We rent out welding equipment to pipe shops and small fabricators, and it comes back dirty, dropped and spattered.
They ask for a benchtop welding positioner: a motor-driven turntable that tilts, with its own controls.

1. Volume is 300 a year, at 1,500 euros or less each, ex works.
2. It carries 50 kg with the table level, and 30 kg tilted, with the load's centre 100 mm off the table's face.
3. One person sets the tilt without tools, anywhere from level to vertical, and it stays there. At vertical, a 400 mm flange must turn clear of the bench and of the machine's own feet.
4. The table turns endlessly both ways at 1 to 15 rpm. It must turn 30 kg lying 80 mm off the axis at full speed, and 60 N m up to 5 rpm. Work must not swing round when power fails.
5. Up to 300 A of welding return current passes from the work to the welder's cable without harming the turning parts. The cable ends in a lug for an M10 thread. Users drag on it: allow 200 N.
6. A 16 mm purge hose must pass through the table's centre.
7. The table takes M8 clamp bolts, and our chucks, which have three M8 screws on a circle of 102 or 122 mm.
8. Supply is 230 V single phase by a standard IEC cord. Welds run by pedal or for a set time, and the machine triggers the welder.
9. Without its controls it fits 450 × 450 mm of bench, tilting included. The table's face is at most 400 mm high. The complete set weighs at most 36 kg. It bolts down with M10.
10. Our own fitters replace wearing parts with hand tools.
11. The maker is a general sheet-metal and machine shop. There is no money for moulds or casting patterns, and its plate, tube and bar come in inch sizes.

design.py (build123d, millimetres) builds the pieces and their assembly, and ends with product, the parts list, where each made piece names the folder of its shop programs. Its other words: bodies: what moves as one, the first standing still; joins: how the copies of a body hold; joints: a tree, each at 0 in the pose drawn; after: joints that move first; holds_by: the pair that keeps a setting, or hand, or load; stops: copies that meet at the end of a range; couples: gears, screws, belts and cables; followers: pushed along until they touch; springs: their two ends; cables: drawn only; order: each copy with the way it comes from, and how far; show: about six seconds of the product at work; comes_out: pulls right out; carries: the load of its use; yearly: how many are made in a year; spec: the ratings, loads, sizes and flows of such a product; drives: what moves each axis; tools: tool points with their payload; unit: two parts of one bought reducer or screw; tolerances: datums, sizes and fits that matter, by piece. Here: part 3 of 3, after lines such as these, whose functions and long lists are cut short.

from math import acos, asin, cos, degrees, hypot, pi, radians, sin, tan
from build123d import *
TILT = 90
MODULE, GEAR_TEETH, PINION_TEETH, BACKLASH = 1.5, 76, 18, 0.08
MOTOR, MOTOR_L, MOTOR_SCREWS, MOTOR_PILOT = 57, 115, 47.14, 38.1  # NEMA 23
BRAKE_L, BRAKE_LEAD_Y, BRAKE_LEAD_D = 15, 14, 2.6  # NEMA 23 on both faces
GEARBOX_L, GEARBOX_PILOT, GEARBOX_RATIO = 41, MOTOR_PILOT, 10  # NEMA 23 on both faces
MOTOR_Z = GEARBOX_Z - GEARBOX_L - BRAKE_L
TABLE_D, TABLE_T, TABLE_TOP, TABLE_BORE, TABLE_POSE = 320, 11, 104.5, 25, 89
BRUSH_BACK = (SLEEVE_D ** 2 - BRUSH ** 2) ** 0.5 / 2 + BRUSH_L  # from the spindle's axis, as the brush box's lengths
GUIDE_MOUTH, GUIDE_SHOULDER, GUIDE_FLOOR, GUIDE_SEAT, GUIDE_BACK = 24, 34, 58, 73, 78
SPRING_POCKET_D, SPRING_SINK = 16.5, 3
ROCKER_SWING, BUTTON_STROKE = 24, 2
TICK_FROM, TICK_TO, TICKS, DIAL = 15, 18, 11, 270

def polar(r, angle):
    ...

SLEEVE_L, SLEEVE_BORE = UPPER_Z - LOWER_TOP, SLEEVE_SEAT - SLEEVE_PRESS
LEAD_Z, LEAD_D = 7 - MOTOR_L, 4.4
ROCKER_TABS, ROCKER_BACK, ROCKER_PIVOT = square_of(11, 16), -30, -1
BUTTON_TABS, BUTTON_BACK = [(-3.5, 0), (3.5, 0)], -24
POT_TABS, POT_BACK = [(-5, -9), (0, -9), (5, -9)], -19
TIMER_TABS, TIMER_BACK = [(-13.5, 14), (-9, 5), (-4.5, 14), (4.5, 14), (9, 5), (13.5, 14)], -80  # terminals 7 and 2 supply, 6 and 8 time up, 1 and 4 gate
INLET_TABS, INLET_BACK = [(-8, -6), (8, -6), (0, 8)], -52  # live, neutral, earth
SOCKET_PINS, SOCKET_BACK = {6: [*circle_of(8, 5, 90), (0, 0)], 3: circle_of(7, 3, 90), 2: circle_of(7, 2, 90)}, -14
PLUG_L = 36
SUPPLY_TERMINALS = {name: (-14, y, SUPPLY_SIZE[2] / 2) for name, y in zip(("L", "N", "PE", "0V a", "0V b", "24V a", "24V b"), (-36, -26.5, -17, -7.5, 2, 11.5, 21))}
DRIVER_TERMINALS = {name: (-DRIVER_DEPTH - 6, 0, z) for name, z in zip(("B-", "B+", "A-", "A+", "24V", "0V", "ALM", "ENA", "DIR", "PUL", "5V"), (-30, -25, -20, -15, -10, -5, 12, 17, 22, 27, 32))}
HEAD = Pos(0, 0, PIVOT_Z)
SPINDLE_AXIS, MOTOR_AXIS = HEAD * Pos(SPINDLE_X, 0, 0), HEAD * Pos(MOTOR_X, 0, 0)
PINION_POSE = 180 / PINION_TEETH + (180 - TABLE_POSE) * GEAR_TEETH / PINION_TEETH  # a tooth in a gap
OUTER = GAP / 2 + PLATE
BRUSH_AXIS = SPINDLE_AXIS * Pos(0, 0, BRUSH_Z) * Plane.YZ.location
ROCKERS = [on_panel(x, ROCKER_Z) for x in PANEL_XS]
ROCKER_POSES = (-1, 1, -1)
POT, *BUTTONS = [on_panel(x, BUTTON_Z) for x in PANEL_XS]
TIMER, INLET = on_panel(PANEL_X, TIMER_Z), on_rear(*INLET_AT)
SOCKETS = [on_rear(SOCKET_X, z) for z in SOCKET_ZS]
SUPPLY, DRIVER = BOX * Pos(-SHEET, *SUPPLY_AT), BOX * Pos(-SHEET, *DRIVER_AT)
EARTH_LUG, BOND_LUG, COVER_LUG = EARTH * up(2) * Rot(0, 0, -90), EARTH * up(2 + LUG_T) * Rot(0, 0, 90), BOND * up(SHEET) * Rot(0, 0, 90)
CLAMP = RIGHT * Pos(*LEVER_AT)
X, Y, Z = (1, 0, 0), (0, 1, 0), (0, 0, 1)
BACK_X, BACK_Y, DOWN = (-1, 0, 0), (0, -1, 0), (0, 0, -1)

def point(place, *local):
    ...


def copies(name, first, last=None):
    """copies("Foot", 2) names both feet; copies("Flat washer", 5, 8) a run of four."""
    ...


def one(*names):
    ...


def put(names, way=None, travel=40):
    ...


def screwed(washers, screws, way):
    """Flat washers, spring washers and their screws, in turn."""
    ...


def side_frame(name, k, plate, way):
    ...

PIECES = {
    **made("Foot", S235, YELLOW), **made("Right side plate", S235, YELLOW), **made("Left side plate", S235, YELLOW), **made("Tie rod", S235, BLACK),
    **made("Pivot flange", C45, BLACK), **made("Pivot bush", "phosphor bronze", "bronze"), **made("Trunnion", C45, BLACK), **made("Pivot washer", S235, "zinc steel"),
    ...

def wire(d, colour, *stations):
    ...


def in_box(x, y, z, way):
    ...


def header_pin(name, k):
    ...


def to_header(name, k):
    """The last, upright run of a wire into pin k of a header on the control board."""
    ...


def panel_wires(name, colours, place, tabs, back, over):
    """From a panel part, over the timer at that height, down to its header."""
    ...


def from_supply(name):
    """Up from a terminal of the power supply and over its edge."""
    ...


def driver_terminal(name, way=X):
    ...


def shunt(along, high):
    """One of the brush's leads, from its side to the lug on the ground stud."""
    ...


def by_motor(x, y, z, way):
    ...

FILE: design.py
# The loop that lets the head tilt: one sleeve, with the motor's four leads and the brake's two
MOTOR_LOOP = [["head", [-42, -38, 103], [1, 0.1, -0.25]], ["head", [-9, -18, 92], [0.5, 1, -0.3]], ["frame", [13, 65, 97], [0, 1, 0.25]], ["frame", [-20, 125, 103], [-1, 0.7, -0.1]],
              ["frame", [-118, 170, 79], [-1, 0.4, -0.25]], ["frame", [-265, 212, 60], BACK_X], ["frame", point(SOCKETS[0], 0, 0, PLUG_L), BACK_Y]]

# Rails: 230 V 0.8 A from the fused, filtered inlet, through both poles of the power rocker, to the power supply; earth to the box's own screw, and from there to the supply and the cover.
# The positioner itself carries only 24 V and is not earthed, so that no welding current returns through the mains. Supply and driver shed their 20 W through the box's wall.
# 24 V 6.5 A from the supply to the stepper driver (4.2 A a phase) and to the control board (0.7 A, of which the brake takes 0.38); 5 V 0.5 A from the board's converter.
# Work that is out of balance drives the motor on its way down; the board's brake chopper burns that power, 0.85 A in pulses, and holds the rail at 26 V. The board's fuse is 2 A.
# The driver feeds the motor's two phases, and the board the brake, through the motor socket and its cable. The board gives the driver step, direction and enable.
# The board lifts the brake only while the motor has current and is stepping. It drops it at pause, at the driver's alarm and when the 24 V sag below 22, before the driver lets go;
# so the power rocker, a blown fuse or a pulled plug stops the table and holds it. Pause also closes the timer's gate, and the time runs on from where it stood.
# Board inputs: speed knob, start, pause, direction and mode rockers, pedal socket, timer contact, driver alarm. Board outputs: brake, timer supply, timer gate, relay contact to the welder socket.
# The welding return, 300 A, runs table, spindle, the slip sleeve pressed on it, contact shoe (26 A/cm2), its four leads, lug and ground stud, and through no bearing.
# The stud is fast in its holder, so the welder's own cable, clamped between its nuts, neither pulls nor turns the brush.
# The wires end in JST plugs at the board and in insulated receptacles at the tabs; the driver's three plus inputs are bridged, and its alarm returns to its 0 V; none of these is drawn
WIRING = [
    {"d": LEAD_D, "finish": "black rubber", "through": [by_motor(0, 1.5 - MOTOR / 2, LEAD_Z, BACK_Y), *MOTOR_LOOP]},
    # The brake's lead runs down the motor's rear corner and under its end into the sleeve
    {"d": BRAKE_LEAD_D, "finish": "black rubber", "through": [
        by_motor(-MOTOR / 2, BRAKE_LEAD_Y, BRAKE_L - 4, BACK_X), by_motor(-MOTOR / 2 - 8, BRAKE_LEAD_Y, 2, DOWN), by_motor(-MOTOR / 2 - 3.5, BRAKE_LEAD_Y + 3, -13, (0.1, 0.3, -1)),
        by_motor(-MOTOR / 2 - 1.5, 23, -30, (0.3, 0.1, -1)), by_motor(-22, 22, -55, DOWN), by_motor(-22, 22, 2 - MOTOR_L, DOWN), by_motor(-16, 12, -MOTOR_L - 7, (0.4, -1, 0)),
        by_motor(-4, -24, -MOTOR_L - 2.5, (0.4, -1, 0.1)), *MOTOR_LOOP]},
    *[shunt(along, high) for along in (-1, 1) for high in (-1, 1)],
    *[wire(2.2, colour, (point(INLET, *tab, INLET_BACK), BACK_Y), (point(ROCKERS[0], *pole, ROCKER_BACK), BACK_Y))
      for colour, tab, pole in (("brown", INLET_TABS[0], ROCKER_TABS[3]), ("blue", INLET_TABS[1], ROCKER_TABS[2]))],
    *[wire(2.2, colour, (point(ROCKERS[0], *pole, ROCKER_BACK), Y), (point(SUPPLY, -29, SUPPLY_TERMINALS[name][1] - 4, 94), (1, 0.4, 0)), (point(SUPPLY, *SUPPLY_TERMINALS[name]), DOWN))
      for colour, name, pole in (("brown", "L", ROCKER_TABS[0]), ("blue", "N", ROCKER_TABS[1]))],
    wire(2.2, "green", (point(INLET, *INLET_TABS[2], INLET_BACK), BACK_Y), in_box(-30, 120, 231, (0.6, -1, 0)), (point(EARTH_LUG, 16, -1.1, 2), BACK_Y)),
    wire(2.2, "green", (point(EARTH_LUG, 16, 1.1, 2), Y), in_box(-12, 105, 229, Y), (point(SUPPLY, *SUPPLY_TERMINALS["PE"]), DOWN)),
    wire(2.2, "green", (point(BOND_LUG, 16, 0, 2), BACK_Y), in_box(-36, 26, 224, BACK_X), in_box(-64, 60, 224, Y), in_box(-68, 115, 224, Y), in_box(-88, 138, 224, BACK_X),
         in_box(-108, 112, 222, BACK_Y), (point(COVER_LUG, 16, 0, 2), BACK_Y)),
    *[wire(2.4, colour, *from_supply(f"{name} a"), in_box(-88, 180, 105, (-0.5, 0.4, -1)), (point(DRIVER, -98, -8, DRIVER_TERMINALS[name][2] + 12), (0, 0.5, -1)), driver_terminal(name))
      for colour, name in (("red", "24V"), ("black", "0V"))],
    *[wire(1.6, colour, *from_supply(f"{name} b"), *to_header("power", k)) for k, (colour, name) in enumerate((("red", "24V"), ("black", "0V")))],
    *[wire(1.8, colour, (point(SOCKETS[0], *pin, SOCKET_BACK), BACK_Y), driver_terminal(name))
      for colour, name, pin in zip(("black", "green", "red", "blue"), ("A+", "A-", "B+", "B-"), SOCKET_PINS[6])],
    *[wire(1.4, colour, (point(SOCKETS[0], *pin, SOCKET_BACK), BACK_Y), in_box(header_pin("brake", k)[0] - 4, 170, 62, BACK_Y), *to_header("brake", k))
      for k, (colour, pin) in enumerate(zip(("red", "black"), SOCKET_PINS[6][4:]))],
    *[wire(1.4, colour, driver_terminal(name, BACK_X), (point(DRIVER, -92, -14, DRIVER_TERMINALS[name][2] - 4), (0, -1, -0.5)), *to_header("driver", k))
      for k, (colour, name) in enumerate(zip(("red", "yellow", "white", "grey", "green"), ("5V", "PUL", "DIR", "ENA", "ALM")))],
    *[wire(1.4, colour, (point(SOCKETS[1], *pin, SOCKET_BACK), BACK_Y), *to_header("pedal", k)) for k, (colour, pin) in enumerate(zip(("yellow", "black"), SOCKET_PINS[3]))],
    # The torch pair has 5 kV silicone insulation, and the outer pins of its header
    *[wire(2.6, "white", (point(SOCKETS[2], *pin, SOCKET_BACK), BACK_Y), *to_header("welder", k)) for k, pin in zip((0, 2), SOCKET_PINS[2])],
    *panel_wires("speed", ("red", "yellow", "black"), POT, POT_TABS, POT_BACK, 85),
    *panel_wires("start", ("white", "black"), BUTTONS[0], BUTTON_TABS, BUTTON_BACK, 92),
    *panel_wires("pause", ("white", "black"), BUTTONS[1], BUTTON_TABS, BUTTON_BACK, 100),
    *panel_wires("direction", ("white", "black"), ROCKERS[1], ROCKER_TABS[1:3], ROCKER_BACK, 120),
    *panel_wires("mode", ("white", "black"), ROCKERS[2], ROCKER_TABS[1:3], ROCKER_BACK, 130),
    *panel_wires("timer", ("red", "blue", "white", "black", "yellow", "grey"), TIMER, TIMER_TABS, TIMER_BACK, None),
]

product = {
    "name": "Benchtop welding positioner, 50 kg level, 30 kg tilted",
    "yearly": 300,
    "pieces": PIECES,
    "bodies": {
        # The control box stands free on the bench, and the clamp's shoe and spacer ride on the lever's stud; all count as the frame
        "frame": [],
        "head": [*one("Housing", "Right end plate", "Left end plate", "Nut plate", "Bottom cover", "Quadrant", "Guard", "Guard lid", "Guard tab", "Nose tab", "Drive plate", "Bearing boss", "Dowel",
                      "Upper outer ring", "Lower outer ring", "Circlip", "Gearbox", "Brake", "Stepper motor", "Pinion bracket", "Pinion outer ring", "Stop screw",
                      "Brush holder", "Brush box", "Brush spring", "Brush lug", "Lug screw", "Ground stud", "Ground jam nut", "Ground nut"),
                 *copies("Cover tab", 2), *copies("Bottom screw", 4), *copies("Trunnion", 2), *copies("Trunnion screw", 8), *copies("Pivot washer", 2), *copies("Pivot screw", 2),
                 *copies("Quadrant screw", 4), *copies("Flat washer", 13, 16), *copies("Spring washer", 13, 19), "Guard screw-1", "Nose screw-1", *copies("Boss screw", 4),
                 *copies("Gearbox screw", 4), *copies("Motor screw", 4), *copies("Holder screw", 3), *copies("Bracket screw", 2), *copies("Brush box screw", 2)],
        "table": [*one("Spindle", "Table", "Gear", "Gear key", "Shim ring", "Slip sleeve", "Locknut", "Upper inner ring", "Lower inner ring"), "Dowel-2", *copies("Table screw", 4)],
        "pinion": one("Gearbox output", "Pinion", "Pinion key", "Pinion inner ring", "Set screw"),
        "rotor": [*one("Motor rotor", "Brake disc", "Gearbox input"), "Set screw-2"],
        "brush": one("Contact shoe"),
        "lever": one("Clamp lever"),
        "knob": [*one("Pot shaft", "Knob", "Knob cap"), "Set screw-3"],
        "power rocker": ["Rocker-1"], "direction rocker": ["Rocker-2"], "mode rocker": ["Rocker-3"],
        "start cap": ["Button cap-1"], "pause cap": ["Button cap-2"],
    },
    "joins": [
        # MIG fillets on the frame and inside the housing, TIG on the guard; only the beads on the feet are drawn
        ["Right side plate-1", "Foot-1", "weld"], ["Left side plate-1", "Foot-2", "weld"],
        *[[bead, f"Foot-{k}", "weld"] for k in (1, 2) for bead in copies("Weld bead", 4 * k - 3, 4 * k)],
        ["Right end plate-1", "Housing-1", "weld"], ["Left end plate-1", "Housing-1", "weld"],
        ["Stop block-1", "Left side plate-1", "weld"], ["Nut plate-1", "Housing-1", "weld"], *[[tab, "Right end plate-1", "weld"] for tab in copies("Cover tab", 2)],
        ["Guard tab-1", "Guard-1", "weld"], ["Nose tab-1", "Guard-1", "weld"], ["Guard lid-1", "Guard-1", "weld"],
        ["Pivot bush-1", "Pivot flange-1", "press"], ["Pivot bush-2", "Pivot flange-2", "press"],
        ["Dowel-1", "Bearing boss-1", "press"], ["Dowel-2", "Spindle-1", "press"],
        ["Upper inner ring-1", "Spindle-1", "press"], ["Lower inner ring-1", "Spindle-1", "press"], ["Slip sleeve-1", "Spindle-1", "press"], ["Pinion inner ring-1", "Pinion-1", "press"],
        ["Circlip-1", "Bearing boss-1", "snap"],
        ["Panel overlay-1", "Box body-1", "glue"],
        ["Timer-1", "Box body-1", "snap"],
        *[[name, "Box body-1", "snap"] for name in copies("Rocker switch", 3)],
        *[[name, "Box body-1", "press"] for name in copies("Clinch nut M4", 7) + copies("Clinch nut M3", 2) + copies("Standoff", 4)], ["Earth stud-1", "Box cover-1", "press"],
    ],
    "joints": [
        {"name": "clamp", "type": "screw", "on": "frame", "moves": "lever", "at": point(CLAMP, 0, 0, OUTER), "axis": X, "pitch": 1.5, "range": [0, 11.5 * 360], "comes_out": True},
        {"name": "tilt", "type": "hinge", "on": "frame", "moves": "head", "at": point(HEAD), "axis": X, "range": [0, TILT], "after": {"clamp": 90}, "holds_by": ["Clamp shoe-1", "Quadrant-1"]},
        {"name": "rotation", "type": "hinge", "on": "head", "moves": "table", "at": point(SPINDLE_AXIS), "axis": Z},
        {"name": "pinion shaft", "type": "hinge", "on": "head", "moves": "pinion", "at": point(MOTOR_AXIS), "axis": Z},
        {"name": "motor shaft", "type": "hinge", "on": "head", "moves": "rotor", "at": point(MOTOR_AXIS, 0, 0, MOTOR_Z), "axis": Z},
        {"name": "brush", "type": "slide", "on": "head", "moves": "brush", "at": point(BRUSH_AXIS, 0, 0, BRUSH_BACK), "axis": X, "range": [0, round(GUIDE_FLOOR - BRUSH_BACK, 1)]},
        {"name": "speed", "type": "hinge", "on": "frame", "moves": "knob", "at": point(POT), "axis": Y, "range": [-DIAL / 2, DIAL / 2], "holds_by": ["Pot shaft-1", "Potentiometer-1"]},
        *[{"name": name, "type": "hinge", "on": "frame", "moves": f"{name} rocker", "at": point(place, 0, 0, ROCKER_PIVOT), "axis": [-pose, 0, 0], "range": [0, ROCKER_SWING],
           "holds_by": [f"Rocker-{k}", f"Rocker switch-{k}"]} for k, name, place, pose in zip((1, 2, 3), ("power", "direction", "mode"), ROCKERS, ROCKER_POSES)],
        *[{"name": name, "type": "slide", "on": "frame", "moves": f"{name} cap", "at": point(place), "axis": Y, "range": [0, BUTTON_STROKE]} for name, place in zip(("start", "pause"), BUTTONS)],
    ],
    "stops": [{"joint": "tilt", "at": 0, "between": ["Quadrant-1", "Clamp shoe-1"]}, {"joint": "tilt", "at": TILT, "between": ["Stop screw-1", "Stop block-1"]}],
    "followers": [{"joint": "brush", "between": ["Contact shoe-1", "Slip sleeve-1"], "toward": -1}],
    "couples": [{"follows": "pinion shaft", "drive": "rotation", "ratio": -GEAR_TEETH / PINION_TEETH, "between": ["Pinion-1", "Gear-1"]},
                {"follows": "motor shaft", "drive": "pinion shaft", "ratio": GEARBOX_RATIO, "between": ["Gearbox input-1", "Gearbox output-1"], "unit": True}],
    # On 24 V the motor gives 0.7 N m at 630 rpm: through 42.2:1 at 92%, 27 N m at 15 rpm. Below 6 rpm it gives the 60 N m that the gearbox is rated for.
    # At 60 N m the teeth push with 1120 N: the bearing above the pinion takes 800 and the gearbox 320 of its 700, or 610 in a stall. Without current the brake holds 63 N m at the table.
    "drives": [{"joint": "rotation", "by": ["Stepper motor-1", "Motor rotor-1"], "rated": 27, "peak": 60, "speed": 90, "brake": True}],
    "tools": [{"on": "Table-1", "at": point(SPINDLE_AXIS, 0, 0, TABLE_TOP), "payload_kg": 50}],
    "carries": [{"on": ["Table-1"], "newtons": 490}],
    "springs": [{"copy": "Brush spring-1", "from": ["brush", point(BRUSH_AXIS, 0, 0, BRUSH_BACK - SPRING_SINK)], "to": ["head", point(BRUSH_AXIS, 0, 0, GUIDE_SEAT)]}],
    "cables": WIRING,
    "tolerances": {"Slip sleeve": {"features": [{"at": [0, 0, SLEEVE_L / 2], "size": "H7"}]}},  # its press fit carries the welding current
    "order": [
        {"group": "housing", "steps": [put("Housing-1"), put("Nut plate-1", DOWN, 80), put(one("Right end plate", "Left end plate"), DOWN, 100), put(copies("Cover tab", 2), DOWN)]},
        {"group": "guard", "steps": [put("Guard-1"), put("Guard lid-1", Z), put("Guard tab-1", X), put("Nose tab-1", BACK_X)]},
        *side_frame("right", 1, "Right side plate-1", X), *side_frame("left", 2, "Left side plate-1", BACK_X),
        {"group": "spindle", "steps": [put("Spindle-1"), put("Dowel-2", Z), put("Gear key-1", [*polar(1, TABLE_POSE), 0], 20), put("Gear-1", DOWN, 120), put("Shim ring-1", DOWN, 100)]},
        {"group": "spindle unit", "steps": [put("Bearing boss-1"), put("Dowel-1", DOWN, 80), put(one("Upper outer ring", "Upper inner ring"), Z), put("Circlip-1", Z), put("@spindle", Z, 110),
                                            put("Slip sleeve-1", DOWN, 80), put(one("Lower outer ring", "Lower inner ring"), DOWN), put("Locknut-1", DOWN)]},
        {"group": "drive", "steps": [put(one("Gearbox", "Gearbox output", "Gearbox input")), put(one("Brake", "Brake disc"), DOWN), put(one("Stepper motor", "Motor rotor"), DOWN),
                                     put(copies("Motor screw", 4), DOWN, 130), put("Set screw-2", Y), put("Drive plate-1", Z, 50), put(copies("Gearbox screw", 4), Z),
                                     put("Pinion key-1", [*polar(1, PINION_POSE), 0], 20)]},
        {"group": "pinion", "steps": [put("Pinion-1"), put(one("Pinion inner ring", "Pinion outer ring"), Z)]},
        {"group": "brush", "steps": [put("Brush box-1"), put("Brush spring-1", BACK_X, 60), put("Contact shoe-1", BACK_X, 60)]},
        {"group": "terminal", "steps": [put("Brush holder-1"), put("Ground stud-1", Y, 70), put("Ground jam nut-1", BACK_Y), put("Ground nut-1", BACK_Y)]},
        {"group": "head", "steps": [put("@housing"), put("@drive", DOWN, 130), put("@spindle unit", Z, 120), put(copies("Boss screw", 4), DOWN, 100),
                                    put("@pinion", Z, 70), put("Set screw-1", [*polar(1, PINION_POSE - 90), 0], 20), put("Pinion bracket-1", Z, 70), put(copies("Bracket screw", 2), Z, 50),
                                    {"put": ["@brush"], "path": [[19, 0, 0], [0, 0, -110]]}, put(copies("Brush box screw", 2), DOWN, 80),
                                    put("@terminal", BACK_Y, 60), put(copies("Holder screw", 3), BACK_Y), *[put(name, DOWN, 60) for name in ("Brush lug-1", "Spring washer-19", "Lug screw-1")],
                                    put("Stop screw-1", BACK_X), put("Bottom cover-1", DOWN, 130), put(copies("Bottom screw", 4), DOWN),
                                    put("Trunnion-1", X), put(copies("Trunnion screw", 4), X), put("Trunnion-2", BACK_X), put(copies("Trunnion screw", 5, 8), BACK_X),
                                    put("Quadrant-1", X, 60), *screwed((13, 16), copies("Quadrant screw", 4), X), put("@guard", Z, 80), put(one("Guard screw", "Nose screw"), Z)]},
        {"group": "cover", "steps": [put("Box cover-1"), put("Earth stud-1", BACK_X, 15), *[put(name, X, 15) for name in ("Earth lug-3", "Toothed washer-2", "Earth nut-1")]]},
        {"group": "control box", "steps": [
            put("Box body-1"), put(copies("Clinch nut M4", 4), DOWN, 10), put(copies("Clinch nut M4", 5, 6), X, 10), put("Clinch nut M4-7", BACK_X, 130),
            put(copies("Clinch nut M3", 2), BACK_Y, 10), put(copies("Standoff", 4), DOWN, 15), put("Panel overlay-1", BACK_Y),
            put("Control board-1", Z, 30), put(copies("Board screw", 4), Z, 20),
            {"put": ["Stepper driver-1"], "path": [[-10, 0, 0], [0, 0, 14], [-120, 0, 0]]}, {"put": copies("Driver screw", 2), "path": [[-85, 0, 0], [0, 0, 14], [-40, 0, 0]]}, put(copies("Driver nut", 2), X),
            put("Power supply-1", BACK_X, 130), put(copies("Supply screw", 3), X),
            *[put(name, BACK_X, 130) for name in ("Earth lug-1", "Earth lug-2", "Toothed washer-1", "Earth screw-1")],
            put("Mains inlet-1", Y, 70), put(copies("Inlet screw", 2), Y), put(one("Motor socket", "Pedal socket", "Signal socket"), Y), put(copies("Panel nut", 3, 5), BACK_Y, 15),
            put(one("Potentiometer", "Pot shaft"), Y, 20), put("Pot nut-1", BACK_Y), put(one("Knob", "Knob cap"), BACK_Y), put("Set screw-3", DOWN, 10),
            *[put([f"Push button-{k}", f"Button cap-{k}"], BACK_Y) for k in (1, 2)], put(copies("Panel nut", 2), Y, 30),
            *[put([f"Rocker switch-{k}", f"Rocker-{k}"], BACK_Y) for k in (1, 2, 3)], put(one("Timer", "Timer display", "Timer frame", "Timer cover"), BACK_Y, 100),
            put("@cover", Z, 260), put(copies("Cover screw", 4), Z), put(copies("Cover screw", 5, 6), BACK_X)]},
        put("@left frame"), put(copies("Tie rod", 2), X), *screwed((11, 12), copies("Rod screw", 3, 4), BACK_X),
        put("@head", X, 60), put("@right frame", X, 60), *screwed((9, 10), copies("Rod screw", 2), X),
        put("Pivot washer-1", X), put("Spring washer-17", X), put("Pivot screw-1", X), put("Pivot washer-2", BACK_X), put("Spring washer-18", BACK_X), put("Pivot screw-2", BACK_X),
        put("Clamp shoe-1", BACK_X), put("Clamp spacer-1", DOWN, 50), put("Clamp lever-1", X, 60), put("Table-1", Z), put(copies("Table screw", 4), Z),
        put("@control box", BACK_X, 100), put("Motor plug-1", Y),
    ],
    "show": [{"move": {"clamp": 90}, "seconds": 0.5}, {"move": {"tilt": 60}, "seconds": 1.3}, {"move": {"clamp": 0, "speed": DIAL / 2}, "seconds": 0.5},
             {"move": {"start": BUTTON_STROKE}, "seconds": 0.15}, {"move": {"start": 0}, "seconds": 0.15}, {"move": {"rotation": 360}, "seconds": 4, "steady": True}],
    # The tilt lock bears 30 kg at 100 off the face (60 N m) and the head's own 7; 100 N on the lever holds 120 N m
    "spec": {"grams": 32000, "volts": 230, "watts": 150, "loads": [{"joint": "tilt", "newton_metres": 67}, {"joint": "rotation", "newton_metres": 60}]},
}
